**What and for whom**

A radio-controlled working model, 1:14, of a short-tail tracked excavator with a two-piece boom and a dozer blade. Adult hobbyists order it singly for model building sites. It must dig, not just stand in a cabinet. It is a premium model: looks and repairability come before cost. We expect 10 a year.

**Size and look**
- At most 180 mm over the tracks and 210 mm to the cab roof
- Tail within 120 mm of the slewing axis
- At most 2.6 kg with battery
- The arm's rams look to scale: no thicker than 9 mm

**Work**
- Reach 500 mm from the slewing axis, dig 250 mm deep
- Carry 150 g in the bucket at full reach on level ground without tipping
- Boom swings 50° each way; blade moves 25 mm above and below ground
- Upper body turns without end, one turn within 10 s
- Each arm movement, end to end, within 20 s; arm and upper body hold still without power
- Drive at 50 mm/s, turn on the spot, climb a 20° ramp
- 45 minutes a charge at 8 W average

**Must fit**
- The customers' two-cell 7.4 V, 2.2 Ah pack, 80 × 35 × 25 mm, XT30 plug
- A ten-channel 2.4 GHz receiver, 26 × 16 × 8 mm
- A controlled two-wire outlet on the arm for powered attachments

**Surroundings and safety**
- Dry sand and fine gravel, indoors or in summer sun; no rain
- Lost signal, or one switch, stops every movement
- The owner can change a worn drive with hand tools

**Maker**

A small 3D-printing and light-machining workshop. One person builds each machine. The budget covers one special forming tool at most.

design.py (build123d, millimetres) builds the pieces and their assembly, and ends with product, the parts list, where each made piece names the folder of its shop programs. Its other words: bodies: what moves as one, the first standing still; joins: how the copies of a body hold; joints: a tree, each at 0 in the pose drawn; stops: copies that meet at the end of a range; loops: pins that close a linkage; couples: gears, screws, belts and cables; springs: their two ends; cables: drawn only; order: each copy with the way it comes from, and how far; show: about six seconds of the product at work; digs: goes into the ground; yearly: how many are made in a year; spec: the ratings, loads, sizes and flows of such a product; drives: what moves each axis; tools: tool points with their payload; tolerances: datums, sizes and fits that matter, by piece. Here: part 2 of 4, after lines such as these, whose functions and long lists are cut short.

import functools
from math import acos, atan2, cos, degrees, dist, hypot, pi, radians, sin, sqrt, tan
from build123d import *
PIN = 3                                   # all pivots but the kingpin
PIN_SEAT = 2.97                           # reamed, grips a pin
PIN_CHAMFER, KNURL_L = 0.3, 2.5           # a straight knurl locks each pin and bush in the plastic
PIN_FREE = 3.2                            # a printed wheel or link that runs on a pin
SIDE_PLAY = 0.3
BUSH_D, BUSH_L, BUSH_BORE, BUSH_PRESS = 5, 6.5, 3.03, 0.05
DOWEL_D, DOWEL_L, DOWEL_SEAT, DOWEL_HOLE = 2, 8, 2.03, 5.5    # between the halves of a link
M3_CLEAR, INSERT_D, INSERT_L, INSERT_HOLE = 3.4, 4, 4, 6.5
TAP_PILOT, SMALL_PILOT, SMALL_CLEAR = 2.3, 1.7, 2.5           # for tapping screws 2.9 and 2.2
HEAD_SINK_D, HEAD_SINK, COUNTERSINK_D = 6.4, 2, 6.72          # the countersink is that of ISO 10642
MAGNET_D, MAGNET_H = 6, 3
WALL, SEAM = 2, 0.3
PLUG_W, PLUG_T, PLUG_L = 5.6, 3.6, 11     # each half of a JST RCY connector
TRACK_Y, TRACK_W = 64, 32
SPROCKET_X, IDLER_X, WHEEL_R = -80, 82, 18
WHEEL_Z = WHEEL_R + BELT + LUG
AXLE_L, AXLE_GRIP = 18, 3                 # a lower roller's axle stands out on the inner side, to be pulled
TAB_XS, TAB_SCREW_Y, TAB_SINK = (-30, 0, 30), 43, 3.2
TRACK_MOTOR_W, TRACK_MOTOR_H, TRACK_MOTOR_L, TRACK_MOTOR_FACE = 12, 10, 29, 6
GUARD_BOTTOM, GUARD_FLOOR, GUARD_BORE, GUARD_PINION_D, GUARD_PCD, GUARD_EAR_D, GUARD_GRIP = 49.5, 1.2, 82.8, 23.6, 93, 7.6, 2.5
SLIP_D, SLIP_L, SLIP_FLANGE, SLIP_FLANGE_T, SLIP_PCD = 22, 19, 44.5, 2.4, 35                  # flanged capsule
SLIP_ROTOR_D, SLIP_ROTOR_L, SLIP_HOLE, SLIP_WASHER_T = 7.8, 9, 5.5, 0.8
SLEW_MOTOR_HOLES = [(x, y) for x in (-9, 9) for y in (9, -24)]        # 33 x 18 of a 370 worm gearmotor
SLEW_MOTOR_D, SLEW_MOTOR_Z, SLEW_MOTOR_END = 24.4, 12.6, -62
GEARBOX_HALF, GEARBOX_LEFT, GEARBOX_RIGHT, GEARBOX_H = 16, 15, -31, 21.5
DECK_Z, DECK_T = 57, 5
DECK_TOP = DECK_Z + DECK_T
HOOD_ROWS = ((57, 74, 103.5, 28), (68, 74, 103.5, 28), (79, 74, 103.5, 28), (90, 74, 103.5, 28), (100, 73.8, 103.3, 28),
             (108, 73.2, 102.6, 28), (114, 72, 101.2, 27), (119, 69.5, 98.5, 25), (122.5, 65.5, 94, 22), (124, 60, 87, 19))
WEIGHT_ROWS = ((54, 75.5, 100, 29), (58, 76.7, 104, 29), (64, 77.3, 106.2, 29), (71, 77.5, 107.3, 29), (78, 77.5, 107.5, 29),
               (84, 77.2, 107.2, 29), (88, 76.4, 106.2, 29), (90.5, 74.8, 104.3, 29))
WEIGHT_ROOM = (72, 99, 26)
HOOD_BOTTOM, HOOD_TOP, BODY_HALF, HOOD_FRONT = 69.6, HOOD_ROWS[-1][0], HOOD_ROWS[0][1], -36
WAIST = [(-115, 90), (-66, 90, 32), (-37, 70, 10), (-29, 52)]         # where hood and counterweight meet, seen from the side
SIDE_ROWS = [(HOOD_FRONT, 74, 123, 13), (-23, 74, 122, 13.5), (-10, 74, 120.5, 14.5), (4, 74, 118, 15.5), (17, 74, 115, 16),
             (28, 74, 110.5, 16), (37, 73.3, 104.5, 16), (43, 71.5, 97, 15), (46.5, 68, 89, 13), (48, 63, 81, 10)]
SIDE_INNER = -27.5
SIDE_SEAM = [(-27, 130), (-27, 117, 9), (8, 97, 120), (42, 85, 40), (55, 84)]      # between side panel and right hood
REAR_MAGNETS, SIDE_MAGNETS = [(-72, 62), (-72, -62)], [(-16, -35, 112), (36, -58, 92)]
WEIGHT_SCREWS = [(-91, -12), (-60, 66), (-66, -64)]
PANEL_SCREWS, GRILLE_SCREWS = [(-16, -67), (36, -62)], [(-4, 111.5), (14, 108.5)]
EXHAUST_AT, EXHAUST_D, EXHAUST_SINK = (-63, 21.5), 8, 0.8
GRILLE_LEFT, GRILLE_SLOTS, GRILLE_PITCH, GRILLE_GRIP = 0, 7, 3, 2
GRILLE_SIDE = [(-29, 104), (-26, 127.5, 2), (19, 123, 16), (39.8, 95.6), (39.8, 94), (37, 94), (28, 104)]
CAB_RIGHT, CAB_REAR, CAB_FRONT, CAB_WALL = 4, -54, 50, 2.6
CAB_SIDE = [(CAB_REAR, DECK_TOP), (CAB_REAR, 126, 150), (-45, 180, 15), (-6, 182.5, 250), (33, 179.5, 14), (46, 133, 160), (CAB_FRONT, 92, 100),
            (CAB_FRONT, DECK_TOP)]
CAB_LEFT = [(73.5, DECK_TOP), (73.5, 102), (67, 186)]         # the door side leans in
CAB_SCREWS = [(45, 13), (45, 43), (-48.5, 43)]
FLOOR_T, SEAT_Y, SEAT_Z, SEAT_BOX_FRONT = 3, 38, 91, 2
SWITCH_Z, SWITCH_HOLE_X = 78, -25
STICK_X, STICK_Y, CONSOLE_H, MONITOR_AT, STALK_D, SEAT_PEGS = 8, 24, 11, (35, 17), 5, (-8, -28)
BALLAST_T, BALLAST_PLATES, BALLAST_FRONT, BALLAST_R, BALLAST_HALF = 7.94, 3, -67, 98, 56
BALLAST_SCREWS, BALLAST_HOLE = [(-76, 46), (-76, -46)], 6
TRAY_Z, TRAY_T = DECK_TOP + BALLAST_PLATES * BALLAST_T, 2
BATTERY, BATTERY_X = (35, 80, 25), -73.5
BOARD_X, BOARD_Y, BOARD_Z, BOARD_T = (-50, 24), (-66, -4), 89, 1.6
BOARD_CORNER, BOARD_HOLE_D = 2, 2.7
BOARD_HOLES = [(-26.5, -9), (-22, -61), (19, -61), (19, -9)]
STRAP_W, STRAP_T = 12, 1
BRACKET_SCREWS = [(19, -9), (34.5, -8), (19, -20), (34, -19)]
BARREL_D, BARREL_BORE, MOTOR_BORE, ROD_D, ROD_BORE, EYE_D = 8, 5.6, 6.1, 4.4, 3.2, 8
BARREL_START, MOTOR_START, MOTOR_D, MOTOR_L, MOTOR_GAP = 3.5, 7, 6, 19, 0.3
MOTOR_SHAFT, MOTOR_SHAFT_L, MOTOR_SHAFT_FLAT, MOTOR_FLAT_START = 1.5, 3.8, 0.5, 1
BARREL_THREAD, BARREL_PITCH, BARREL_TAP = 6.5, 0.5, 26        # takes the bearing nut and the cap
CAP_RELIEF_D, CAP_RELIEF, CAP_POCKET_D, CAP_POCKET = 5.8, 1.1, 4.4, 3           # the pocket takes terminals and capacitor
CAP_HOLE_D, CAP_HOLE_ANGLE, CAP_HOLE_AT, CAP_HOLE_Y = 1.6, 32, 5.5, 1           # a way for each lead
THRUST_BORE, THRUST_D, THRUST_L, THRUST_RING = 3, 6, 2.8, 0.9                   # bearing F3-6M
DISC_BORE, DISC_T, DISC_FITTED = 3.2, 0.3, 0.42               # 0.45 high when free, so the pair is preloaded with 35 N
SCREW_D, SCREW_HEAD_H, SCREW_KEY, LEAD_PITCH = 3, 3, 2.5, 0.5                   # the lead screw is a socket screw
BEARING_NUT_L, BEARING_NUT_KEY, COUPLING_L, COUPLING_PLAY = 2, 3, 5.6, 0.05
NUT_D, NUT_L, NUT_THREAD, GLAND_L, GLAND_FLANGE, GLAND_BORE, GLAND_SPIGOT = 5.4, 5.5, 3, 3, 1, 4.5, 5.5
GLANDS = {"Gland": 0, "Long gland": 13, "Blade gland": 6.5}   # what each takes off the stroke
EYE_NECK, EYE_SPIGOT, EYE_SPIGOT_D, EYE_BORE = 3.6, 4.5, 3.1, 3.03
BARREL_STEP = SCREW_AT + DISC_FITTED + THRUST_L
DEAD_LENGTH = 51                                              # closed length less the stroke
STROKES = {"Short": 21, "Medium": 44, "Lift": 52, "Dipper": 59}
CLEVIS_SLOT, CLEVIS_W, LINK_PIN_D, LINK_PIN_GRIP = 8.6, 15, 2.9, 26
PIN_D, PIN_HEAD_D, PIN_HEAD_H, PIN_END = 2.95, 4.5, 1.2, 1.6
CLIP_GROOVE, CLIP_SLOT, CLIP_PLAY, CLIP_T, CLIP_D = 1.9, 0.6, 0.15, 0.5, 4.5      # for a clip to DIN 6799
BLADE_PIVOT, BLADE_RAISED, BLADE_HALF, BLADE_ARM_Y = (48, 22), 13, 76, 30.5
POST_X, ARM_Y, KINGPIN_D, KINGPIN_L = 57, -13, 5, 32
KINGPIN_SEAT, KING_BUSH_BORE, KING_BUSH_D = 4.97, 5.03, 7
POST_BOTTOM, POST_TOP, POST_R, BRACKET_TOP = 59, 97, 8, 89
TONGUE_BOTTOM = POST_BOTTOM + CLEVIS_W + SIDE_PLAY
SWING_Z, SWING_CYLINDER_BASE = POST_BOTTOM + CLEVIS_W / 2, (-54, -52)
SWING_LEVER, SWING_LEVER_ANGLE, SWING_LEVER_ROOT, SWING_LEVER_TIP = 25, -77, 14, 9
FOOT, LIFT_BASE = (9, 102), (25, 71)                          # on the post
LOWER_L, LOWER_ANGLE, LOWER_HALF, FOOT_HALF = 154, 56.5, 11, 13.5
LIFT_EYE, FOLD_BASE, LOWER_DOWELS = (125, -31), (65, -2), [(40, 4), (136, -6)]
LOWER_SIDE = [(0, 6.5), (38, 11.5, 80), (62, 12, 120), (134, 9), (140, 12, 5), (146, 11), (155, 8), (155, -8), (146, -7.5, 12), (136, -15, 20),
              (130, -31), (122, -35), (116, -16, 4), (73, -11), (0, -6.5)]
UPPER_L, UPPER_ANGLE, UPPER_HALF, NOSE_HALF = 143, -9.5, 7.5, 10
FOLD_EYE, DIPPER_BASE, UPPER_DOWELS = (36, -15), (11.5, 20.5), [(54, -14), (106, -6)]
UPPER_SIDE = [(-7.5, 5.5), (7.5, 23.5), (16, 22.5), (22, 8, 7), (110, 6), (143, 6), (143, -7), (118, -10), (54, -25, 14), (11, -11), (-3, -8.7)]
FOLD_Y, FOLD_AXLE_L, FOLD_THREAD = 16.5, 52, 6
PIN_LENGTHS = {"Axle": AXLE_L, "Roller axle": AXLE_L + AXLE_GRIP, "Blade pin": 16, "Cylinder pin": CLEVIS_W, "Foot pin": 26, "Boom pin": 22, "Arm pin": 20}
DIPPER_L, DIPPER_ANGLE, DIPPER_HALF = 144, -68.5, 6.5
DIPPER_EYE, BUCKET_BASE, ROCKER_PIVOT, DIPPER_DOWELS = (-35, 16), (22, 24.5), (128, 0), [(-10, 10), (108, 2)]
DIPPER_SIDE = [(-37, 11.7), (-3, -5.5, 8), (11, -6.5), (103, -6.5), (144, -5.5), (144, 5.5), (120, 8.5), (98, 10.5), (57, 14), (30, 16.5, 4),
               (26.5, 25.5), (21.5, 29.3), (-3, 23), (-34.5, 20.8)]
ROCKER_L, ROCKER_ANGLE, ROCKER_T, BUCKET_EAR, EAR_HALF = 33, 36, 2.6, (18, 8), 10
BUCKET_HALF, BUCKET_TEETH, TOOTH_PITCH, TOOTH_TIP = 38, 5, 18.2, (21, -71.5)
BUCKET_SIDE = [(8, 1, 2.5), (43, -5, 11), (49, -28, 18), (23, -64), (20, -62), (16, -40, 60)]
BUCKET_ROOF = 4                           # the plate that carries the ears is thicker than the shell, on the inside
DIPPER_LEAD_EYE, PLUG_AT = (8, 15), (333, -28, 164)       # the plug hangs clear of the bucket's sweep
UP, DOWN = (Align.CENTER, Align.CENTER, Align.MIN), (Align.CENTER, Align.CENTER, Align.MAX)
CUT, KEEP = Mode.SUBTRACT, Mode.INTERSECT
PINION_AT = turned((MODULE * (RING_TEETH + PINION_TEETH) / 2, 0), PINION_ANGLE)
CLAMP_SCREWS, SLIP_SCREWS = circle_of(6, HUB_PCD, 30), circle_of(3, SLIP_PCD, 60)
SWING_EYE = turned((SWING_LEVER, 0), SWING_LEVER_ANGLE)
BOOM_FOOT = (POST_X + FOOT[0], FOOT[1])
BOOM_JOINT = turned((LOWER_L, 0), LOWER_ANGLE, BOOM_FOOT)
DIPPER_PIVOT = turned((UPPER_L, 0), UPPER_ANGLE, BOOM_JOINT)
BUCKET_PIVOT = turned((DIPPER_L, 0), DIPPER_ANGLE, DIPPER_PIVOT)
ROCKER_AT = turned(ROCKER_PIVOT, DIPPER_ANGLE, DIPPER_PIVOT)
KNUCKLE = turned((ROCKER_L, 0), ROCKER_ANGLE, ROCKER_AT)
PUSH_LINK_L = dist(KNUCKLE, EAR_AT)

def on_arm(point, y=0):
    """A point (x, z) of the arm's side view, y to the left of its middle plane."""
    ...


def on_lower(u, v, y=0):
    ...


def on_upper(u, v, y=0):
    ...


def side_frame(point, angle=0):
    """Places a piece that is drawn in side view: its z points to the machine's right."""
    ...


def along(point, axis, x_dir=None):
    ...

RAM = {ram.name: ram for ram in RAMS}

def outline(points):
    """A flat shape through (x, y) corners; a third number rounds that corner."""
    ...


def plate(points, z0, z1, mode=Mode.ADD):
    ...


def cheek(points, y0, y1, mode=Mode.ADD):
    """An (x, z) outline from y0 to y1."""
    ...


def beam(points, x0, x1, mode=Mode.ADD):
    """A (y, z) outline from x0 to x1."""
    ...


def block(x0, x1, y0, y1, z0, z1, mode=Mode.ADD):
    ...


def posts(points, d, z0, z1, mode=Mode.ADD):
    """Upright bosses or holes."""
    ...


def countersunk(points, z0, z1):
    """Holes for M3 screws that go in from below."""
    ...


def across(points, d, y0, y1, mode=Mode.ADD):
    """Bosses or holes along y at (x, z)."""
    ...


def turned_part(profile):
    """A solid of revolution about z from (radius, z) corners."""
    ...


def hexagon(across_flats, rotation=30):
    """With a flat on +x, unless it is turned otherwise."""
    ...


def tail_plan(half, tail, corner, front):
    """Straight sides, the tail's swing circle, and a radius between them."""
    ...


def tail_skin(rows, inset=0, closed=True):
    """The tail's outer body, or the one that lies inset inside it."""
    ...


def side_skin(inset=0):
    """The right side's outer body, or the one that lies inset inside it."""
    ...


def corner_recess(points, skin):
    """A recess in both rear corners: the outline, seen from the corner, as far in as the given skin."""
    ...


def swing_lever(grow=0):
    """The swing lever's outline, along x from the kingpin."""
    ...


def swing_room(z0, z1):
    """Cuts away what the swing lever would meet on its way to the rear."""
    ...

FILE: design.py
def make_counterweight():
    bottom, top = WEIGHT_ROWS[0][0], WAIST[0][1]
    with BuildPart() as weight:
        add(tail_skin(WEIGHT_ROWS))
        add(corner_recess([(-34, 85.5, 0.6), (-23, 68, 3), (-11, 69.5, 20), (7, 74, 20), (30, 67.5), (17, 80, 10), (4, 85.5, 14), (-14, 84, 30)],
                          tail_skin(WEIGHT_ROWS, 1.6, closed=False)), mode=CUT)
        cheek([*WAIST, (WAIST[0][0], WAIST[-1][1])], -80, 80, KEEP)
        extrude(Plane.XY.offset(DECK_Z) * tail_plan(*WEIGHT_ROOM, 0), top, mode=CUT)
        (px, py), room = PINION_AT, GUARD_PINION_D / 2 + WALL + 0.5            # the floor clears the gear guard
        posts([(0, 0)], GUARD_BORE + 2 * WALL + 1, bottom, DECK_Z, CUT)
        plate([(0, -GUARD_EAR_D / 2 - 1), (0, py + room), (px - room, py + room, 12), (px - room, -GUARD_EAR_D / 2 - 1, 4)], bottom, DECK_Z, CUT)
        posts(CAB_SCREWS[2:], HEAD_SINK_D + 1, bottom, DECK_Z, CUT)
        block(HOOD_FRONT - SEAM, 0, -BODY_HALF - SEAM, 0, DECK_Z, top, CUT)
        block(CAB_REAR - SEAM, 0, 0, BODY_HALF, DECK_Z, top, CUT)
        beam([(-2.5, 72, 2), (2.5, 72, 2), (2.5, 85, 2), (-2.5, 85, 2)], -110, -104, CUT)                  # towing slot
        for x, y in REAR_MAGNETS:
            posts([(x, y)], 10, top - 8, top - 1)
            posts([(x - 2, y * 1.06)], 9, top - 8, top - 1)
        posts(REAR_MAGNETS, 9.4, top - 1, top, CUT)
        posts(REAR_MAGNETS, MAGNET_D + 0.1, top - 1 - MAGNET_H, top, CUT)
        countersunk(WEIGHT_SCREWS, bottom, DECK_Z)
    return weight.part


def make_rear_hood():
    waist = WAIST[0][1]
    with BuildPart() as lines:
        edge = [(-55.6, 47.2), (-77, 53.3), (-95, 55.3), (-95, 54.6), (-77, 52.6), (-56.3, 46.7)]           # of the engine door
        plate([*edge, *[(x, -y) for x, y in edge[::-1]]], 109, HOOD_TOP + 1)
        beam([(-7, waist - 1), (7, waist - 1), (6, waist + 5, 2), (-6, waist + 5, 2)], -110, -95)           # its handle
        add(tail_skin(HOOD_ROWS, 0.7), mode=CUT)
    with BuildPart() as hood:
        add(tail_skin(HOOD_ROWS))
        add(lines.part, mode=CUT)
        lamps = tail_skin(HOOD_ROWS, 0.8)
        add(corner_recess([(-12.5, 109.5, 1), (7.5, 113, 1.5), (16, 93, 1), (2, 96, 20), (-11.8, 94), (-11.8, waist - 1), (-12.5, waist - 1)],
                          lamps), mode=CUT)
        add(corner_recess([(-35, 105, 2), (-14.5, 108.5, 1), (-14.5, 93.5, 1), (-34, 94, 4)], lamps), mode=CUT)
        block(CAB_REAR + 0.5, HOOD_FRONT - 1, -56, CAB_RIGHT - SEAM, HOOD_TOP - 1, HOOD_TOP + 1.2)          # raised lid
        with BuildSketch(Plane.XY.offset(HOOD_TOP - EXHAUST_SINK)):
            with Locations((EXHAUST_AT[0] - 6, EXHAUST_AT[1])):
                SlotOverall(23, 11)
        extrude(amount=2, mode=CUT)
        with Locations(along((-HOOD_ROWS[5][2] + 1.5, 0, 107), (-1, 0, 0))):                                # door lock
            Cylinder(2.8, 2.6, align=UP)
        block(-106, -102.9, -0.5, 0.5, 105.5, 108.5, CUT)
        add(tail_skin(HOOD_ROWS, WALL + 0.3), mode=CUT)
        cheek([*[(x + 2 * SEAM, *rest) for x, *rest in WAIST], (0, 50), (WAIST[0][0], 50)], -80, 80, CUT)      # rests on the level part only
        block(WAIST[0][0], 0, -80, 80, 50, HOOD_BOTTOM, CUT)
        block(HOOD_FRONT - SEAM, 0, -80, 80, 50, 130, CUT)
        block(CAB_REAR - SEAM, 0, CAB_RIGHT - SEAM, 80, 50, 130, CUT)
        for x, y in REAR_MAGNETS:
            posts([(x, y)], 9, waist - 1, waist + 8)
            posts([(x - 2, y * 1.04)], 7, waist + SEAM, waist + 8)
        posts(REAR_MAGNETS, MAGNET_D + 0.1, waist - 1, waist - 1 + MAGNET_H, CUT)
        posts([EXHAUST_AT], 9, HOOD_TOP - 5, HOOD_TOP - 1.5)
        posts([EXHAUST_AT], 4.2, HOOD_TOP - 5, HOOD_TOP, CUT)
    return hood.part


def make_exhaust():
    with BuildPart() as exhaust:
        with BuildLine(Plane.XZ) as way:
            rise = Line((0, 0), (0, 4.5))
            bend = JernArc(rise @ 1, rise % 1, 7, 58)
            Line(bend @ 1, bend @ 1 + bend % 1 * 2.5)
        with BuildSketch():
            Circle(EXHAUST_D / 2)
        sweep(path=way.line)
        mouth = way.wire()
        with Locations(along(mouth @ 1, mouth % 1)):
            Cylinder(EXHAUST_D / 2 - 1.2, 2.5, align=DOWN, mode=CUT)
        posts([(0, 0)], 4, -4, 0)
    return exhaust.part


def above_side_seam(gap):
    return [*[(x + gap, z + gap, *r) for x, z, *r in SIDE_SEAM], (SIDE_SEAM[-1][0], SIDE_SEAM[0][1] + 5)]


def make_side_panel():
    with BuildPart() as inside:
        block(HOOD_FRONT, 30, SIDE_INNER - 2.5, SIDE_INNER, 104, 125)          # beam that carries the grille
        block(41, 50, SIDE_INNER - 2.5, SIDE_INNER, 76, 100)
        cheek([(29, 104), (41, 95), (46, 95), (46, 125), (29, 125)], SIDE_INNER - 2.5, SIDE_INNER)
        for x, y, z in SIDE_MAGNETS:
            posts([(x, y)], 9, z - 6, z)
        block(SIDE_MAGNETS[0][0] - 4, SIDE_MAGNETS[0][0] + 4, SIDE_MAGNETS[0][1], SIDE_INNER, SIDE_MAGNETS[0][2] - 6, SIDE_MAGNETS[0][2])
        x, y, z = SIDE_MAGNETS[1]
        cheek([(x, z - 6), (x + 10, z - 20), (x + 14, z - 20), (x + 14, z - 8), (x + 4, z), (x, z)], y - 3, y + 3)
        across(GRILLE_SCREWS, 6, SIDE_INNER - 2.5, SIDE_INNER)
        add(side_skin(WALL + SEAM), mode=KEEP)
    with BuildPart() as panel:
        add(side_skin())
        add(side_skin(WALL), mode=CUT)
        cheek(above_side_seam(0), -80, 0, CUT)
        add(inside.part)
        x, y, z = SIDE_MAGNETS[1]
        block(x + 8, SIDE_ROWS[-1][0] - 1, y - 3, y + 3, z - 19, z - 12)
        block(41, SIDE_ROWS[-1][0] - 1, SIDE_INNER - 2.5, SIDE_INNER, 76, 81)
        block(HOOD_FRONT, SIDE_SEAM[0][0], SIDE_INNER - 2.5, SIDE_INNER, 115, 121.5)
        posts(PANEL_SCREWS, 8, DECK_TOP, DECK_TOP + 9)
        for x, y in PANEL_SCREWS:
            block(x - 3, x + 1, 1 - BODY_HALF + 0.3, y, DECK_TOP, DECK_TOP + 9)
        block(-50, 60, SIDE_INNER, 0, 0, 130, CUT)
        block(-50, 60, -80, 0, 0, DECK_Z + 0.2, CUT)
        block(38, 60, -45, 0, 0, TONGUE_BOTTOM + 1.7, CUT)                     # the swing lever passes here
        posts(PANEL_SCREWS, TAP_PILOT, DECK_TOP, DECK_TOP + 9, CUT)
        across(GRILLE_SCREWS, SMALL_CLEAR, SIDE_INNER - 3, SIDE_INNER, CUT)
        across(GRILLE_SCREWS, 4.8, SIDE_INNER - 3, SIDE_INNER - GRILLE_GRIP, CUT)
        for x, y, z in SIDE_MAGNETS:
            posts([(x, y)], MAGNET_D + 0.1, z - MAGNET_H, z, CUT)
    return panel.part


def make_right_hood():
    with BuildPart() as bosses:
        for x, y, z in SIDE_MAGNETS:
            posts([(x, y)], 9, z, HOOD_TOP)
            posts([(x, y)], MAGNET_D + 0.1, z, z + MAGNET_H, CUT)
        add(side_skin(0.8), mode=KEEP)
    with BuildPart() as hood:
        add(side_skin(-0.7))
        add(side_skin(WALL), mode=CUT)
        add(bosses.part)
        cheek(above_side_seam(SEAM), -80, SIDE_INNER, KEEP)
    return hood.part


def make_grille():
    right, middle = SIDE_INNER, (SIDE_INNER + GRILLE_LEFT) / 2
    with BuildPart() as grille:
        cheek(GRILLE_SIDE, right, GRILLE_LEFT)
        fillet([e for e in grille.edges() if abs(e.center().Y - middle) > 13 and e.center().Z > 105 and e.center().X > -28], 1.5)
        cheek([(-27.3, 90), (-24, 123.5), (17.5, 119.5, 14), (37.5, 94), (37.5, 90)], right + WALL, GRILLE_LEFT - WALL, CUT)
        for k in range(GRILLE_SLOTS):
            y = middle + (k - (GRILLE_SLOTS - 1) / 2) * GRILLE_PITCH
            block(-22, 27, y - 0.75, y + 0.75, 108, 130, CUT)
        for y in (middle - 8, middle + 8):
            cheek([(-30, 104), (-28.3, 104), (-25.2, 128), (-30, 128)], y - 0.5, y + 0.5, CUT)
        for y in (right, GRILLE_LEFT - 0.6):                                   # a recess along each side
            cheek([(-21, 124.6), (17.6, 120.6, 12), (25, 110.8), (23.4, 109.6), (16.6, 118.6, 10), (-21, 122.6)], y, y + 0.6, CUT)
        cheek([(-23, 100), (-23, 107.5, 2), (16, 107.5, 2), (16, 100)], GRILLE_LEFT - WALL, GRILLE_LEFT, CUT)      # way for the leads
        across(GRILLE_SCREWS, 5.5, right, right + 6)
        across(GRILLE_SCREWS, SMALL_PILOT, right, right + 6, CUT)
    return grille.part


def cab_skin(inset=0):
    (y0, z0), (y1, z1), (y2, z2) = CAB_LEFT
    with BuildPart() as skin:
        with BuildSketch(Plane.XZ):
            add(outline([(CAB_REAR, z0 - 10), *CAB_SIDE[1:-1], (CAB_FRONT, z0 - 10)]))
            if inset:
                offset(amount=-inset)
        extrude(amount=-80)
        beam([(CAB_RIGHT + inset, 40), (y0 - inset, 40), (y1 - inset, z1, 200), (y2 - inset, z2), (CAB_RIGHT + inset, z2)], -60, 60, KEEP)
    return skin.part


def gearbox_room():
    """The slew gearbox reaches under the seat"""
    x, y = PINION_AT
    block(x - GEARBOX_HALF, x + GEARBOX_HALF + 1, 0, y + GEARBOX_LEFT + 1, DECK_TOP, DECK_TOP + GEARBOX_H + 1, CUT)


def make_cab():
    left = CAB_LEFT[0][0]
    with BuildPart() as cab:
        add(cab_skin())
        ends = [f for f in cab.faces() if abs(f.normal_at().Y) > 0.9]
        fillet([e for f in ends for e in f.edges() if e.bounding_box().size.Z > 0.1 and e.center().Z > 55], 2)
        add(cab_skin(CAB_WALL), mode=CUT)
        block(-60, 60, 0, 80, 0, DECK_TOP, CUT)
        cheek([(-46.5, 153), (-42, 176.5, 12), (-6, 178.8, 240), (30.3, 176, 11), (42.4, 132.5, 155), (45.2, 104, 2), (20, 100, 20), (-22, 108, 10)],
              0, CAB_RIGHT + 6, CUT)     # right window
        cheek([(-49, 122, 3), (-41.5, 175, 11), (-11, 177, 3), (-6, 108, 3), (-28, 121, 10)], 50, 80, CUT)            # quarter window
        cheek([(2, 116, 2), (-3, 177, 3), (27, 175, 9), (38, 132, 100), (39.5, 113, 2)], 50, 80, CUT)                 # door, upper pane
        cheek([(2.5, 111, 2), (22, 110), (26, 93, 9), (41, 91, 2), (43, 71, 3), (4, 72, 8)], 50, 80, CUT)             # door, lower pane
        cheek([(29.5, 109, 1), (35.5, 109, 1), (36, 96, 1), (30.5, 96, 4)], 50, 80, CUT)                              # door handle
        beam([(CAB_RIGHT + 3.5, 126, 2), (left - 6.5, 126, 2), (left - 9.5, 161, 3), (CAB_RIGHT + 3.5, 161, 3)], -60, -42, CUT)      # rear window
        beam([(CAB_RIGHT + 3.5, 72, 3), (left - 4, 72, 3), (left - 4, 102), (left - 9.5, 173, 3), (CAB_RIGHT + 3.5, 173, 3)], 28, 60, CUT)    # windscreen
        block(19, 20, 12, 60, 179.8, 183, CUT)                                  # front edge of the roof hatch
        posts(CAB_SCREWS, 7.5, DECK_TOP + FLOOR_T, DECK_TOP + 10)
        posts(CAB_SCREWS, TAP_PILOT, DECK_TOP + FLOOR_T, DECK_TOP + 10, CUT)
        block(CAB_REAR + CAB_WALL - 0.8, CAB_FRONT - CAB_WALL + 0.8, CAB_RIGHT + 3, left - 3, DECK_TOP, DECK_TOP + FLOOR_T, CUT)     # rebate for the floor
        gearbox_room()
        block(-40, SWITCH_HOLE_X + 3.5, 0, 10, 0, SWITCH_Z + 3.5, CUT)          # way for the switch's leads
    return cab.part


def make_cab_floor():
    top, half = DECK_TOP + FLOOR_T, 21
    with BuildPart() as floor:
        plate([(-52, 7.3), (48, 7.3), (48, 70.2), (-52, 70.2)], DECK_TOP, top)
        block(CAB_REAR + CAB_WALL + SEAM, SWITCH_HOLE_X + 5.5, 7.3, PINION_AT[1] + GEARBOX_LEFT + 1 + WALL, top, SEAT_Z - 4)     # covers the gearbox
        plate([(-44, SEAT_Y - half), (SEAT_BOX_FRONT, SEAT_Y - half, 4), (SEAT_BOX_FRONT, SEAT_Y + half, 4), (-44, SEAT_Y + half)], top, SEAT_Z)
        block(-32, SEAT_BOX_FRONT - WALL, SEAT_Y - half + 3, SEAT_Y + half - 3, DECK_TOP, SEAT_Z - 4, CUT)
        block(-5, 5, SEAT_Y - 9.65, SEAT_Y + 9.65, SWITCH_Z - 6.5, SWITCH_Z + 6.5, CUT)      # panel cut-out for a 21 x 15 rocker switch
        gearbox_room()
        block(-32, SWITCH_HOLE_X + 3.5, 0, SEAT_Y, DECK_TOP, SWITCH_Z + 3.5, CUT)
        for y in (SEAT_Y - 4, SEAT_Y + 4, SEAT_Y + 16):
            cheek([(30, top), (40, top), (40, top + 5)], y - 2.8, y + 2.8)      # pedals
        posts(CAB_SCREWS, M3_CLEAR, DECK_TOP, top, CUT)
        posts([MONITOR_AT], STALK_D + 4, top, top + 10)
        posts([MONITOR_AT], STALK_D + 0.2, top + 2, top + 10, CUT)
        posts([(x, SEAT_Y) for x in SEAT_PEGS], 4, SEAT_Z, SEAT_Z + 3)
    return floor.part


def make_seat():
    with BuildPart() as back:
        cheek([(-36, 2), (-26, 2), (-29, 26, 40), (-33, 46), (-40, 46)], -15.5, 15.5)
        fillet(back.edges().filter_by(lambda e: e.center().Z > 3), 2.5)
    with BuildPart() as headrest:
        cheek([(-40.5, 46.5), (-33, 46.5), (-34, 57), (-41, 57)], -10, 10)
        fillet(headrest.edges(), 2.5)
    with BuildPart() as cushion:
        block(-36, 7, -16.5, 16.5, 0, 9.5)
        fillet(cushion.edges().filter_by(lambda e: e.center().Z > 1), 4)
    with BuildPart() as console:
        cheek([(-22, 0), (11, 0), (15, 7), (12, CONSOLE_H), (-22, CONSOLE_H)], STICK_Y - 5.5, STICK_Y + 5.5)
        fillet(console.edges().filter_by(lambda e: e.center().Z > 1), 2)
    with BuildPart() as seat:
        add([cushion.part, back.part, headrest.part, console.part, Pos(0, -2 * STICK_Y, 0) * console.part])
        block(-18, 0, -STICK_Y, STICK_Y, 0, 4)
        block(-38.5, -35, -6, 6, 42, 50)
        posts([(STICK_X, STICK_Y), (STICK_X, -STICK_Y)], 3.2, CONSOLE_H - 4.5, CONSOLE_H, CUT)
        posts([(x, 0) for x in SEAT_PEGS], 4.6, 0, 3.3, CUT)
    return seat.part


def make_joystick():
    with BuildPart() as stick:
        revolve(Plane.XZ * outline([(0, -4), (1.5, -4), (1.5, 0), (3.2, 0), (1.7, 4.5), (1.7, 6), (0, 6)]), Axis.Z)
        with Locations(Location((0, 0, 4.5), (0, 22, 0))):
            add(turned_part([(0, 0), (1.6, 0), (2.3, 6), (2.3, 10.5, 2), (0, 10.5)]))
    return stick.part


def make_monitor():
    with BuildPart() as screen:
        Box(6, 15, 12)
        fillet(screen.edges(), 2.5)
        block(-4, -2.4, -4.5, 4.5, -3, 3, CUT)
    with BuildPart() as monitor:
        posts([(0, 0)], STALK_D, 0, 35)
        with Locations(Location((0, 0, 38), (0, 15, 0))):
            add(screen.part)
    return monitor.part


def make_swing_bracket():
    nose = POST_R - 0.5
    with BuildPart() as bracket:
        plate([(30, SIDE_INNER + 0.5), (47, SIDE_INNER + 0.5), (51, ARM_Y - 10), (POST_X, ARM_Y - nose), (POST_X, ARM_Y + nose), (51, ARM_Y + 10),
               (49.5, CAB_RIGHT - 0.5), (30, CAB_RIGHT - 0.5)], TONGUE_BOTTOM + 1.5, BRACKET_TOP)
        posts([(POST_X, ARM_Y)], 2 * nose, TONGUE_BOTTOM, BRACKET_TOP)
        block(30, 38.5, -24.5, CAB_RIGHT - 0.5, DECK_TOP, 82)
        cheek([(14.5, DECK_TOP), (31, DECK_TOP), (31, 84), (14.5, 72)], -24.5, -4.5)
        posts(BOARD_HOLES[3:], 6.5, DECK_TOP, BOARD_Z)
        posts(BOARD_HOLES[3:], SMALL_PILOT, BOARD_Z - 8, BOARD_Z, CUT)
        swing_room(DECK_TOP, TONGUE_BOTTOM + 0.5)
        block(25, 52, -2.5, 5, 76.5, 85.5, CUT)                                 # way for the arm's leads
        posts([(POST_X, ARM_Y)], KING_BUSH_D, TONGUE_BOTTOM, BRACKET_TOP, CUT)
        posts(BRACKET_SCREWS, INSERT_D, DECK_TOP, DECK_TOP + INSERT_HOLE, CUT)
    return bracket.part


def ballast_plan():
    x = -sqrt(BALLAST_R ** 2 - BALLAST_HALF ** 2)
    return [(BALLAST_FRONT, -BALLAST_HALF), (BALLAST_FRONT, BALLAST_HALF), (x, BALLAST_HALF), (-BALLAST_R, 0), (x, -BALLAST_HALF)]


def ballast_shape():
    a, b, c, tail, d = ballast_plan()
    with BuildSketch() as shape:
        with BuildLine():
            Polyline(d, a, b, c)
            ThreePointArc(c, tail, d)
        make_face()
    return shape.sketch


def make_ballast_plate():
    with BuildPart() as ballast:
        extrude(ballast_shape(), BALLAST_T, dir=(0, 0, 1))
        posts(BALLAST_SCREWS, BALLAST_HOLE, 0, BALLAST_T, CUT)
    return ballast.part


def make_battery_tray():
    w, length, _ = BATTERY
    front, end = BATTERY_X + w / 2, length / 2 + 0.5
    with BuildPart() as tray:
        extrude(ballast_shape(), TRAY_T, dir=(0, 0, 1))
        block(BALLAST_FRONT, front + 1.6, -end - 1.6, end + 1.6, 0, TRAY_T)
        for side in (1, -1):
            block(-86, front + 1.6, side * end, side * (end + 1.6), 0, 10)
            block(front + SEAM, front + 1.6, side * 12, side * end, 0, 10)
            block(front - w - 2, front - w - SEAM, side * 12, side * 26, 0, 10)
        block(front - w - STRAP_T - SEAM, front + 2, -STRAP_W / 2 - 0.5, STRAP_W / 2 + 0.5, 0, STRAP_T, CUT)      # the strap passes under the floor
        for x in (front - w - STRAP_T - SEAM, front):
            block(x, x + STRAP_T + SEAM + (x == front), -STRAP_W / 2 - 0.5, STRAP_W / 2 + 0.5, 0, TRAY_T, CUT)
        posts(BALLAST_SCREWS, M3_CLEAR, 0, TRAY_T, CUT)
    return tray.part


def make_control_board():
    with BuildPart() as board:
        (x0, x1), (y0, y1) = BOARD_X, BOARD_Y
        plate([(x, y, BOARD_CORNER) for x, y in ((x0, y0), (x1, y0), (x1, y1), (x0, y1))], 0, BOARD_T)
        posts(BOARD_HOLES, BOARD_HOLE_D, 0, BOARD_T, CUT)
    return board.part


# ---- arm ----
def make_boom_post():
    half, web = CLEVIS_W / 2, POST_R + SIDE_PLAY
    lower_top, upper_bottom = POST_BOTTOM + CLEVIS_W, BRACKET_TOP + SIDE_PLAY
    (fx, fz), (jx, jz) = FOOT, LIFT_BASE
    with BuildPart() as lever:
        plate(swing_lever(), POST_BOTTOM, lower_top)
        plate([(SWING_LEVER + 6, 9), (SWING_LEVER - 4.8, 9), (SWING_LEVER - 4.8, 1), (0, -10.7), (SWING_LEVER + 6, -10.7)],
              SWING_Z - CLEVIS_SLOT / 2, SWING_Z + CLEVIS_SLOT / 2, CUT)
    with BuildPart() as post:
        cheek([(0, POST_BOTTOM), (12, POST_BOTTOM), (jx + 3, jz - 3.9), (jx + 3.5, jz + 3.4), (20, 86, 20), (fx + 5.4, fz + 1), (fx - 5, fz),
               (fx - 5, POST_TOP - 2.5), (0, POST_TOP - 2.5),
               (0, upper_bottom), (web, upper_bottom), (web, lower_top), (0, lower_top)], -half, half)
        across([FOOT], 11, -half, half)
        across([LIFT_BASE], 9.8, -half, half)
        add(turned_part([(0, upper_bottom), (POST_R, upper_bottom), (POST_R, POST_TOP, 2.5), (0, POST_TOP)]))
        posts([(0, 0)], 2 * POST_R, POST_BOTTOM, lower_top)
        with Locations(Rot(0, 0, SWING_LEVER_ANGLE)):
            add(lever.part)
        cheek([(jx - 5.5, 55), (jx - 5.5, jz), (jx - 1, 100), (40, 100), (40, 55)], -CLEVIS_SLOT / 2, CLEVIS_SLOT / 2, CUT)
        posts([(0, 0)], KINGPIN_SEAT, POST_BOTTOM, POST_TOP, CUT)
        posts([(0, 0)], 7, POST_TOP - 3, POST_TOP + 10, CUT)
        posts([SWING_EYE], PIN_SEAT, POST_BOTTOM, lower_top, CUT)
        across([FOOT], BUSH_D, -half, half, CUT)
        across([LIFT_BASE], PIN, -half, half, CUT)
    return post.part


def half_width(points):
    """Keeps what lies inside the link's plan, given as (u, half width)."""
    cheek([(points[0][0], 0), *points, (points[-1][0], 0)], -60, 60, KEEP)


def dowel_holes(points):
    posts(points, DOWEL_SEAT, 0, DOWEL_HOLE, CUT)


@functools.cache
def lower_boom_half():
    fork = CLEVIS_W / 2 + SIDE_PLAY
    with BuildPart() as boom:
        plate(LOWER_SIDE, 0, FOOT_HALF)
        posts([(0, 0)], 13.2, 0, FOOT_HALF)
        posts([(LOWER_L, 0)], 16.4, 0, FOOT_HALF)
        posts([LIFT_EYE], 10.4, 0, FOOT_HALF)
        half_width([(-10, FOOT_HALF), (24, FOOT_HALF, 30), (42, LOWER_HALF, 30), (170, LOWER_HALF)])
        cheek([(-10, -fork), (34.5, -fork, fork - 0.1), (34.5, fork, fork - 0.1), (-10, fork)], -20, 20, CUT)       # arch of the foot
        plate([(143.5, 20), (143.5, -8), (140, -45), (170, -45), (170, 20)], 0, fork, CUT)
        plate([(105, -19), (145, -19), (145, -45), (105, -45)], 0, CLEVIS_SLOT / 2, CUT)
        plate([(44, 9.5), (62, 10), (132, 7), (132, -13), (116, -14), (73, -9), (44, -7.2)], 0, LOWER_HALF - WALL, CUT)
        posts([FOLD_BASE], 8, 0, FOLD_Y - CLEVIS_SLOT / 2)
        block(45, 56, -12, -5, 0, 5, CUT)                               # way for the leads
        posts([(LOWER_L, 0)], 9, LOWER_HALF, LOWER_HALF + 0.8)
        posts([(0, 0), (LOWER_L, 0), LIFT_EYE, FOLD_BASE], PIN_SEAT, 0, FOOT_HALF, CUT)
        dowel_holes(LOWER_DOWELS)
    return boom.part


@functools.cache
def upper_boom_half():
    with BuildPart() as boom:
        plate(UPPER_SIDE, 0, NOSE_HALF)
        posts([(0, 0)], 19, 0, NOSE_HALF)
        posts([DIPPER_BASE], 10.2, 0, NOSE_HALF)
        posts([(UPPER_L, -0.5)], 13.2, 0, NOSE_HALF)
        half_width([(-15, UPPER_HALF), (109, UPPER_HALF), (111.5, NOSE_HALF), (160, NOSE_HALF)])
        plate([(-6, 9), (40, 9), (40, 30), (-6, 30)], 0, CLEVIS_SLOT / 2, CUT)
        plate([(129, 9), (115, -14), (160, -14), (160, 9)], 0, DIPPER_HALF + SIDE_PLAY, CUT)
        plate([(12, 5.5), (102, 4), (102, -11.5), (54, -22), (12, -9)], 0, UPPER_HALF - WALL, CUT)
        posts([FOLD_EYE], 9, 0, FOLD_Y - CLEVIS_SLOT / 2)
        posts(UPPER_DOWELS[:1], 6, 0, UPPER_HALF - 1)
        posts([(0, 0)], BUSH_D, 0, NOSE_HALF, CUT)
        posts([(UPPER_L, 0), FOLD_EYE], PIN_SEAT, 0, FOLD_Y, CUT)
        posts([DIPPER_BASE], PIN, 0, NOSE_HALF, CUT)
        dowel_holes(UPPER_DOWELS)
    return boom.part


@functools.cache
def dipper_half():
    with BuildPart() as dipper:
        plate(DIPPER_SIDE, 0, DIPPER_HALF)
        posts([(DIPPER_L, 0)], 11.2, 0, DIPPER_HALF)
        posts([DIPPER_EYE, BUCKET_BASE], 9.8, 0, CLEVIS_W / 2)
        posts([ROCKER_PIVOT], 8, 0, EAR_HALF + 0.1)
        for u in (39, 73):                                              # ribs
            plate([(u, -2), (u + 1.6, -2), (u + 4, 11), (u + 2.4, 11)], DIPPER_HALF, DIPPER_HALF + 0.6)
        plate([(-11, -3), (-29, 17), (-29, 25), (-45, 25), (-45, -3)], 0, CLEVIS_SLOT / 2, CUT)
        plate([(8, 30), (14, 17.5), (35, 15), (35, 32)], 0, CLEVIS_SLOT / 2, CUT)
        plate([(7, 14), (30, 13), (57, 12), (102, 8), (102, -4.5), (7, -4.5)], 0, DIPPER_HALF - WALL, CUT)
        posts([(0, 0), (DIPPER_L, 0)], BUSH_D, 0, DIPPER_HALF, CUT)
        posts([DIPPER_EYE, BUCKET_BASE, ROCKER_PIVOT], PIN, 0, FOLD_Y, CUT)
        dowel_holes(DIPPER_DOWELS)
    return dipper.part


def left_half(half, windows):
    """The mirrored half, with the windows for the leads."""
    with BuildPart() as left:
        add(mirror(half, Plane.XY, mode=Mode.PRIVATE))
        with BuildSketch():
            for u, v, length, width in windows:
                with Locations((u, v)):
                    RectangleRounded(length, width, 2)
        extrude(amount=-FOOT_HALF, mode=CUT)
    return left.part


def make_lower_boom_right():
    return lower_boom_half()


def make_lower_boom_left():
    return left_half(lower_boom_half(), [(116, 1.5, 14, 10)])


def make_upper_boom_right():
    return upper_boom_half()


def make_upper_boom_left():
    return left_half(upper_boom_half(), [(24, -0.5, 13, 8), (93, -3.5, 13, 8)])


def make_dipper_right():
    return dipper_half()


def make_dipper_left():
    with BuildPart() as left:
        add(mirror(dipper_half(), Plane.XY, mode=Mode.PRIVATE))
        u, v = DIPPER_LEAD_EYE                                          # guides the leads and lets their plugs through
        cheek([(u - 5.5, 1 - DIPPER_HALF), (u - 5.5, -DIPPER_HALF - 6.5, 2), (u + 5.5, -DIPPER_HALF - 6.5, 2), (u + 5.5, 1 - DIPPER_HALF)],
              v - 1.5, v + 1.5)
        block(u - 4, u + 4, v - 2, v + 2, -DIPPER_HALF - 5, -DIPPER_HALF, CUT)
    return left.part


def make_rocker():
    with BuildPart() as rocker:
        posts([(0, 0), (ROCKER_L, 0)], 8, 0, ROCKER_T)
        block(0, ROCKER_L, -3, 3, 0, ROCKER_T)
        posts([(0, 0), (ROCKER_L, 0)], PIN, 0, ROCKER_T, CUT)
    return rocker.part


def make_push_link():
    with BuildPart() as link:
        block(0, PUSH_LINK_L, -3, 3, -DIPPER_HALF, DIPPER_HALF)
        posts([(PUSH_LINK_L, 0)], 8, -DIPPER_HALF, DIPPER_HALF)
        posts([(0, 0)], 8, -EAR_HALF - 0.1, EAR_HALF + 0.1)
        block(-5, 9, -5, 5, -CLEVIS_SLOT / 2, CLEVIS_SLOT / 2, CUT)
        posts([(0, 0), (PUSH_LINK_L, 0)], PIN_FREE, -FOLD_Y, FOLD_Y, CUT)
    return link.part


def make_bucket():
    ex, ey = BUCKET_EAR
    with BuildPart() as tooth:
        plate([(22, -60.5), (TOOTH_TIP[0] - 0.5, TOOTH_TIP[1] + 0.5), (TOOTH_TIP[0] + 0.6, TOOTH_TIP[1]), (27.5, -60.5), (28, -56),
               (25.5, -55.5)], -2, 2)
        beam([(-50, -2.1), (-63, -2.1), (-73, -0.8), (-73, 0.8), (-63, 2.1), (-50, 2.1)], 15, 35, KEEP)
    with BuildPart() as bucket:
        plate(BUCKET_SIDE, -BUCKET_HALF, BUCKET_HALF)
        plate([(5, -BUCKET_ROOF), (13, -BUCKET_ROOF), (41.7, -4.8 - BUCKET_ROOF, 9), (46.8, -27.5, 16), (21.3, -62.8), (5, -62.8)],
              WALL - BUCKET_HALF, BUCKET_HALF - WALL, CUT)
        for z in (BUCKET_HALF, -BUCKET_HALF - 1):                       # side cutters
            plate([(8.9, -1.5), (13, -1.5), (21, -43), (30, -51.5), (22.7, -62), (19.8, -61), (16.9, -43.5)], z, z + 1)
        plate([(21.7, -62.4), (28.8, -52.6), (27.7, -51.9), (22.1, -59.7)], WALL - BUCKET_HALF, BUCKET_HALF - WALL)     # bevelled lip plate
        with Locations(*[(0, 0, (k - (BUCKET_TEETH - 1) / 2) * TOOTH_PITCH) for k in range(BUCKET_TEETH)]):
            add(tooth.part)
        for z in (DIPPER_HALF + SIDE_PLAY, -EAR_HALF):
            top = z + EAR_HALF - DIPPER_HALF - SIDE_PLAY
            plate([(-1.5, 4.8), (ex, ey + 4.4), (ex + 3.5, ey + 2.8), (30, -3.5), (12, -2), (10, -3.8), (1, -4.9)], z, top)
            posts([(0, 0)], 10.2, z, top)
            posts([BUCKET_EAR], 9, z, top)
        posts([(0, 0), BUCKET_EAR], PIN_SEAT, -EAR_HALF, EAR_HALF, CUT)
    return bucket.part


# ---- cylinders, pins and bushes ----
def barrel_length(size):
    return BARREL_STEP + NUT_L + STROKES[size] + GLAND_L - BARREL_START


def rod_length(size):
    return DEAD_LENGTH + STROKES[size] - EYE_NECK - BARREL_STEP - NUT_THREAD


def barrel(size):
    r, length, step = BARREL_D / 2, barrel_length(size), BARREL_STEP - BARREL_START
    return turned_part([(BARREL_THREAD / 2, 0), (r, 0), (r, length), (BARREL_BORE / 2, length), (BARREL_BORE / 2, step), (MOTOR_BORE / 2, step),
                        (MOTOR_BORE / 2, BARREL_TAP), (BARREL_THREAD / 2, BARREL_TAP)])


def rod(size):
    return turned_part([(ROD_BORE / 2, 0), (ROD_D / 2, 0), (ROD_D / 2, rod_length(size)), (ROD_BORE / 2, rod_length(size))])


def make_short_barrel():
    return barrel("Short")


def make_medium_barrel():
    return barrel("Medium")


def make_lift_barrel():
    return barrel("Lift")


def make_dipper_barrel():
    return barrel("Dipper")


def make_short_rod():
    return rod("Short")


def make_medium_rod():
    return rod("Medium")


def make_lift_rod():
    return rod("Lift")

def make_dipper_rod():
    return rod("Dipper")


def make_cylinder_cap():
    """The motor is potted on it, with its terminals in the pocket; the two unscrew from the barrel as one spare part."""
    r, crest, relief, pocket = EYE_D / 2, BARREL_THREAD / 2, CAP_RELIEF_D / 2, CAP_POCKET_D / 2
    with BuildPart() as cap:
        revolve(Plane.XZ * outline([(0, -r), (r, -r, r - 0.01), (r, BARREL_START), (relief, BARREL_START), (relief, BARREL_START + CAP_RELIEF),
                                    (crest, BARREL_START + CAP_RELIEF), (crest, MOTOR_START - 0.35), (crest - 0.35, MOTOR_START),
                                    (pocket, MOTOR_START), (pocket, MOTOR_START - CAP_POCKET), (0, MOTOR_START - CAP_POCKET)]), Axis.Z)
        across([(0, 0)], EYE_BORE, -r, r, CUT)
        with Locations(*[Location((0, y, CAP_HOLE_AT), (0, -CAP_HOLE_ANGLE, 0)) for y in (CAP_HOLE_Y, -CAP_HOLE_Y)]):
            Cylinder(CAP_HOLE_D / 2, 2 * MOTOR_START, align=DOWN, mode=CUT)
    return cap.part


def make_rod_eye():
    r = EYE_D / 2
    with BuildPart() as eye:
        Sphere(r)
        revolve(Plane.XZ * outline([(0, 0), (ROD_D / 2, 0), (ROD_D / 2, -EYE_NECK), (EYE_SPIGOT_D / 2, -EYE_NECK),
                                    (EYE_SPIGOT_D / 2, 0.3 - EYE_NECK - EYE_SPIGOT),
                                    (EYE_SPIGOT_D / 2 - 0.3, -EYE_NECK - EYE_SPIGOT), (0, -EYE_NECK - EYE_SPIGOT)]), Axis.Z)
        across([(0, 0)], EYE_BORE, -r, r, CUT)
    return eye.part


def make_bearing_nut():
    """Turned in with a hexagon key until the thrust bearings have no play, then an eighth of a turn more."""
    with BuildPart() as nut:
        posts([(0, 0)], BARREL_THREAD, 0, BEARING_NUT_L)
        extrude(hexagon(BEARING_NUT_KEY + 0.05, 0), BEARING_NUT_L, mode=CUT)
    return nut.part


def make_screw_coupling():
    """Sits on the flat of the motor's shaft and floats in the lead screw's socket, so that it passes torque only."""
    with BuildPart() as coupling:
        extrude(hexagon(SCREW_KEY, 0), COUPLING_L)
        with BuildSketch():
            Circle((MOTOR_SHAFT + COUPLING_PLAY) / 2)
            with Locations((MOTOR_SHAFT_FLAT + COUPLING_PLAY / 2, 0)):
                Rectangle(MOTOR_SHAFT, MOTOR_SHAFT, align=(Align.MIN, Align.CENTER), mode=CUT)
        extrude(amount=COUPLING_L, mode=CUT)
    return coupling.part


def make_rod_nut():
    r = NUT_D / 2
    return turned_part([(1.5, 0), (r - 0.2, 0), (r, 0.2), (r, NUT_L), (GLAND_BORE / 2, NUT_L), (GLAND_BORE / 2, NUT_THREAD), (1.5, NUT_THREAD)])


def gland_profile(length):
    r, spigot = BARREL_D / 2, GLAND_SPIGOT / 2
    return [(GLAND_BORE / 2, -length), (spigot, -length), (spigot, 0), (r, 0), (r, GLAND_FLANGE - 0.5), (r - 0.5, GLAND_FLANGE),
            (GLAND_BORE / 2, GLAND_FLANGE)]


def make_gland():
    return turned_part(gland_profile(GLAND_L))


def make_long_gland():
    return turned_part(gland_profile(GLAND_L + GLANDS["Long gland"]))


def make_blade_gland():
    return turned_part(gland_profile(GLAND_L + GLANDS["Blade gland"]))


def bush_profile(bore, outside, length):
    r = (outside + BUSH_PRESS) / 2
    return [(bore / 2, 0), (r - 0.3, 0), (r, 0.3), (r, length - 0.3), (r - 0.3, length), (bore / 2, length)]


KING_BUSH_L = BRACKET_TOP - TONGUE_BOTTOM


def make_pivot_bush():
    return turned_part(bush_profile(BUSH_BORE, BUSH_D, BUSH_L))


def make_boom_bush():
    return turned_part(bush_profile(BUSH_BORE, BUSH_D, CLEVIS_W))


def make_dipper_bush():
    return turned_part(bush_profile(BUSH_BORE, BUSH_D, 2 * DIPPER_HALF))


def make_kingpin_bush():
    return turned_part(bush_profile(KING_BUSH_BORE, KING_BUSH_D, KING_BUSH_L))


CLEVIS_PIN_L = CLEVIS_W + CLIP_PLAY + CLIP_SLOT + PIN_END


def make_clevis_pin():
    """Head on z = 0, the shank toward -z, a groove for a clip to DIN 6799."""
    r, groove, end = PIN_D / 2, -CLEVIS_W - CLIP_PLAY, -CLEVIS_PIN_L
    return turned_part([(0, end), (r - 0.3, end), (r, end + 0.3), (r, groove - CLIP_SLOT), (CLIP_GROOVE / 2, groove - CLIP_SLOT),
                        (CLIP_GROOVE / 2, groove), (r, groove),
                        (r, 0), (PIN_HEAD_D / 2, 0), (PIN_HEAD_D / 2, PIN_HEAD_H - 0.3), (PIN_HEAD_D / 2 - 0.3, PIN_HEAD_H), (0, PIN_HEAD_H)])


LINK_PIN_L = LINK_PIN_GRIP + 2 * (CLIP_PLAY + CLIP_SLOT + PIN_END)


def make_link_pin():
    """A groove for a clip to DIN 6799 at each end."""
    r, h, groove = LINK_PIN_D / 2, LINK_PIN_L / 2, LINK_PIN_GRIP / 2 + CLIP_PLAY
    end = [(r, groove), (CLIP_GROOVE / 2, groove), (CLIP_GROOVE / 2, groove + CLIP_SLOT), (r, groove + CLIP_SLOT), (r, h - 0.3), (r - 0.3, h), (0, h)]
    return turned_part([(x, -z) for x, z in end[::-1]] + end)


def make_fold_axle():
    r, h = PIN / 2, FOLD_AXLE_L / 2
    return turned_part([(0, -h), (r - 0.35, -h), (r, 0.35 - h), (r, h - 0.35), (r - 0.35, h), (0, h)])


def pin(d, length):
    """Its top end is knurled, and goes in last."""
    r, c = d / 2, PIN_CHAMFER
    return turned_part([(0, 0), (r - c, 0), (r, c), (r, length - c), (r - c, length), (0, length)])


def make_axle():
    return pin(PIN, PIN_LENGTHS["Axle"])


def make_roller_axle():
    return pin(PIN, PIN_LENGTHS["Roller axle"])


def make_cylinder_pin():
    """Without play in its clevis, where no weight would take play up."""
    return pin(PIN, PIN_LENGTHS["Cylinder pin"])


def make_stop_pin():
    """Knurled in the middle, where the fork's stem holds it."""
    return pin(PIN, AXLE_L)


def make_blade_pin():
    return pin(PIN, PIN_LENGTHS["Blade pin"])


def make_foot_pin():
    return pin(PIN, PIN_LENGTHS["Foot pin"])


def make_boom_pin():
    return pin(PIN, PIN_LENGTHS["Boom pin"])


def make_arm_pin():
    return pin(PIN, PIN_LENGTHS["Arm pin"])


def make_kingpin():
    return pin(KINGPIN_D, KINGPIN_L)


# ---- bought parts ----
def screw(d, length, head, height, socket, crown=0.2):
    with BuildPart() as part:
        revolve(Plane.XZ * outline([(0, -length), (d * 0.38, -length), (d / 2, d * 0.12 - length), (d / 2, 0), (head / 2, 0),
                                    (head / 2, height - crown), (head / 2 - crown, height), (0, height)]), Axis.Z)
        with BuildSketch(Plane.XY.offset(height)):
            RegularPolygon(socket / 2, 6, major_radius=False)
        extrude(amount=-height * 0.6, mode=CUT)
    return part.part


def cap_screw(length):
    return screw(3, length, 5.5, SCREW_HEAD_H, SCREW_KEY + COUPLING_PLAY)


def button_screw(length):
    return screw(3, length, 5.7, 1.65, 2, crown=1.2)


def countersunk_screw(length):
    """The origin is the middle of its head's top."""
    r = COUNTERSINK_D / 2
    with BuildPart() as part:
        revolve(Plane.XZ * outline([(0, -length), (1.2, -length), (1.5, 0.3 - length), (1.5, 1.5 - r), (r, 0), (0, 0)]), Axis.Z)
        extrude(hexagon(2), -1.3, mode=CUT)
    return part.part


def tapping_screw(d, length, head, height):
    with BuildPart() as part:
        revolve(Plane.XZ * outline([(0, -length), (d * 0.1, -length), (d / 2, d * 0.8 - length), (d / 2, 0), (head / 2, 0), (head / 2, height * 0.55),
                                    (head / 3, height), (0, height)]), Axis.Z)
        block(-head / 4, head / 4, -0.3, 0.3, height / 2, height, CUT)
        block(-0.3, 0.3, -head / 4, head / 4, height / 2, height, CUT)
    return part.part


def set_screw(d, length, socket):
    with BuildPart() as part:
        revolve(Plane.XZ * outline([(0, -length), (d * 0.38, -length), (d / 2, d * 0.12 - length), (d / 2, 0), (0, 0)]), Axis.Z)
        with BuildSketch():
            RegularPolygon(socket / 2, 6, major_radius=False)
        extrude(amount=-length * 0.39, mode=CUT)
    return part.part


def ring(bore, outside, z0, z1):
    return turned_part([(bore / 2, z0), (outside / 2, z0), (outside / 2, z1), (bore / 2, z1)])


def dowel(d, length):
    c = d / 10
    return turned_part([(0, 0), (d / 2 - c, 0), (d / 2, c), (d / 2, length - c), (d / 2 - c, length), (0, length)])


def thrust_rings():
    """The housing washer with the balls in their cage, and the shaft washer."""
    r, bore, balls = THRUST_D / 2, THRUST_BORE / 2 + 0.1, THRUST_L - THRUST_RING
    housing = turned_part([(bore, 0), (r, 0), (r, THRUST_RING), (r - 0.2, THRUST_RING), (r - 0.2, balls), (bore, balls)])
    return housing, ring(THRUST_BORE, THRUST_D, balls, THRUST_L)


def make_disc_spring():
    return turned_part([(DISC_BORE / 2, DISC_FITTED - DISC_T), (THRUST_D / 2, 0), (THRUST_D / 2, DISC_T), (DISC_BORE / 2, DISC_FITTED)])


def bearing_rings(bore, outside, width):
    step = (outside - bore) * 0.3
    return ring(bore, bore + step, 0, width), ring(bore + step + 0.1, outside, 0, width)


def make_lock_nut():
    with BuildPart() as nut:
        with BuildSketch():
            RegularPolygon(2.75, 6, major_radius=False)
        extrude(amount=2.4)
        revolve(Plane.XZ * outline([(0, 2.4), (2.6, 2.4), (2.6, 4, 0.8), (0, 4)]), Axis.Z)
        posts([(0, 0)], 3, 0, 4, CUT)
    return nut.part


def make_clip():
    with BuildPart() as clip:
        add(ring(CLIP_GROOVE, CLIP_D, 0, CLIP_T))
        block(0, CLIP_D, -0.8, 0.8, 0, CLIP_T, CUT)
    return clip.part


def flatted_shaft(d, length, flat, start):
    with BuildPart() as shaft:
        posts([(0, 0)], d, 0, length)
        block(flat, d, -d, d, start, length, CUT)
    return shaft.part


def make_cylinder_motor():
    with BuildPart() as motor:
        posts([(0, 0)], MOTOR_D, 0, MOTOR_L)
        add(ring(MOTOR_D - 0.3, MOTOR_D, 10, 10.3), mode=CUT)
    return motor.part


def make_track_motor():
    w, h = TRACK_MOTOR_W / 2, TRACK_MOTOR_H / 2
    with BuildPart() as motor:
        posts([(0, 0)], TRACK_MOTOR_W, -TRACK_MOTOR_L, -13)
        block(-w, w, -h, h, -TRACK_MOTOR_L, 0, KEEP)
        block(-w, w, -h, h, -13, 0)
        add(ring(3.05, 4, 0, 0.7))
    return motor.part


def make_slew_motor():
    with BuildPart() as motor:
        plate([(-GEARBOX_HALF, GEARBOX_RIGHT, 3), (GEARBOX_HALF, GEARBOX_RIGHT, 3), (GEARBOX_HALF, GEARBOX_LEFT, 3), (-GEARBOX_HALF, GEARBOX_LEFT, 3)],
              0, GEARBOX_H)
        across([(0, SLEW_MOTOR_Z)], SLEW_MOTOR_D, SLEW_MOTOR_END, GEARBOX_RIGHT)
        posts(SLEW_MOTOR_HOLES, 3, 0, 7, CUT)
    return motor.part


def make_slip_ring():
    """The rotor stands out of the flange's face; the stator's leads leave at the other end."""
    with BuildPart() as stator:
        posts([(0, 0)], SLIP_D, 0, SLIP_L)
        posts([(0, 0)], SLIP_FLANGE, 0, SLIP_FLANGE_T)
        posts(SLIP_SCREWS, SLIP_HOLE, 0, SLIP_FLANGE_T, CUT)
        posts([(0, 0)], SLIP_ROTOR_D + 0.1, 0, SLIP_L - 3, CUT)
    return stator.part


def make_slip_ring_rotor():
    with BuildPart() as rotor:
        posts([(0, 0)], SLIP_ROTOR_D, -SLIP_ROTOR_L, SLIP_L - 3)
    return rotor.part


def rounded_box(size, radius):
    with BuildPart() as box:
        Box(*size, align=UP)
        fillet(box.edges(), radius)
    return box.part


def make_battery_strap():
    w, _, h = BATTERY
    low, high = STRAP_T, TRAY_T + h
    with BuildPart() as strap:
        cheek([(-w / 2 - STRAP_T, low - STRAP_T, 1), (w / 2 + STRAP_T, low - STRAP_T, 1), (w / 2 + STRAP_T, high + STRAP_T, 4),
               (-w / 2 - STRAP_T, high + STRAP_T, 4)], -STRAP_W / 2, STRAP_W / 2)
        cheek([(-w / 2, low), (w / 2, low), (w / 2, high, 3), (-w / 2, high, 3)], -STRAP_W, STRAP_W, CUT)
    return strap.part


def make_main_switch():
    with BuildPart() as switch:
        block(-9.5, 9.5, -6.35, 6.35, -11, 0)
        block(-10.5, 10.5, -7.5, 7.5, 0, 2)
        cheek([(-8.3, 2), (8.3, 2), (8.3, 5.1), (0, 3.1), (-8.3, 3.1)], -5, 5)
        for x in (-3.5, 3.5):
            block(x - 0.4, x + 0.4, -2.4, 2.4, -17.1, -11)
    return switch.part


def make_attachment_plug():
    with BuildPart() as plug:
        block(-PLUG_W / 2, PLUG_W / 2, -PLUG_T / 2, PLUG_T / 2, -PLUG_L, 0)
        for x in (-1.25, 1.25):
            block(x - 0.8, x + 0.8, -0.8, 0.8, -PLUG_L, -6, CUT)
    return plug.part


def make_lead_plug():
    """Plug and socket, mated."""
    with BuildPart() as plug:
        Box(PLUG_W, PLUG_T, 2 * PLUG_L)
        block(-PLUG_W, PLUG_W, PLUG_T / 2 - 0.6, PLUG_T, 2, PLUG_L, CUT)
    return plug.part


# ---- places of the copies ----
SIDES = (1, -1)                           # left, right
Z, FLIP = (0, 0, 1), Rot(180, 0, 0)


def in_track(side, x, z, out=0, turn=0):
    """On an axle of a track, with z pointing outward."""
    return along((x, side * (TRACK_Y + out), z), (0, side, 0), (1, 0, 0)) * Rot(0, 0, turn)


def at_sprocket(side, x=0, out=0):
    return in_track(side, SPROCKET_X + x, WHEEL_Z, out)


def on_sprocket(side, x=0, out=0):
    """x points along its set screw, to the rear."""
    return in_track(side, SPROCKET_X, WHEEL_Z, out, 180) * Pos(x, 0, 0)


def upward(points, z):
    """Screws that go in from below."""
    return [Pos(x, y, z) * FLIP for x, y in points]


def downward(points, z):
    return [Pos(x, y, z) for x, y in points]


LOWER_FRAME, UPPER_FRAME = side_frame(on_arm(BOOM_FOOT), LOWER_ANGLE), side_frame(on_arm(BOOM_JOINT), UPPER_ANGLE)
DIPPER_FRAME, BUCKET_FRAME = side_frame(on_arm(DIPPER_PIVOT), DIPPER_ANGLE), side_frame(on_arm(BUCKET_PIVOT))
BLADE_FRAME = Pos(BLADE_PIVOT[0], 0, BLADE_PIVOT[1]) * Rot(0, -BLADE_RAISED, 0)
TAB_SCREWS = [(x, side * TAB_SCREW_Y) for side in SIDES for x in TAB_XS]
BATTERY_Z = TRAY_Z + TRAY_T
# Clevis pins: the cylinder, and which of its ends.
CLEVISES = [("blade", "eye"), ("lift", "base"), ("dipper", "base"), ("dipper", "eye"), ("bucket", "base")]
CYLINDER_PINS = [("blade", "base"), ("swing", "base"), ("swing", "eye")]
CLEVIS_FRAMES = [along(getattr(RAM[name], end), RAM[name].axis) * Pos(0, 0, CLEVIS_W / 2) for name, end in CLEVISES]
LINK_PIN_FRAMES = [side_frame(on_arm(point)) for point in (ROCKER_AT, KNUCKLE)]
FOLD_AXLE_FRAMES = [side_frame(on_lower(*FOLD_BASE)), side_frame(on_upper(*FOLD_EYE))]
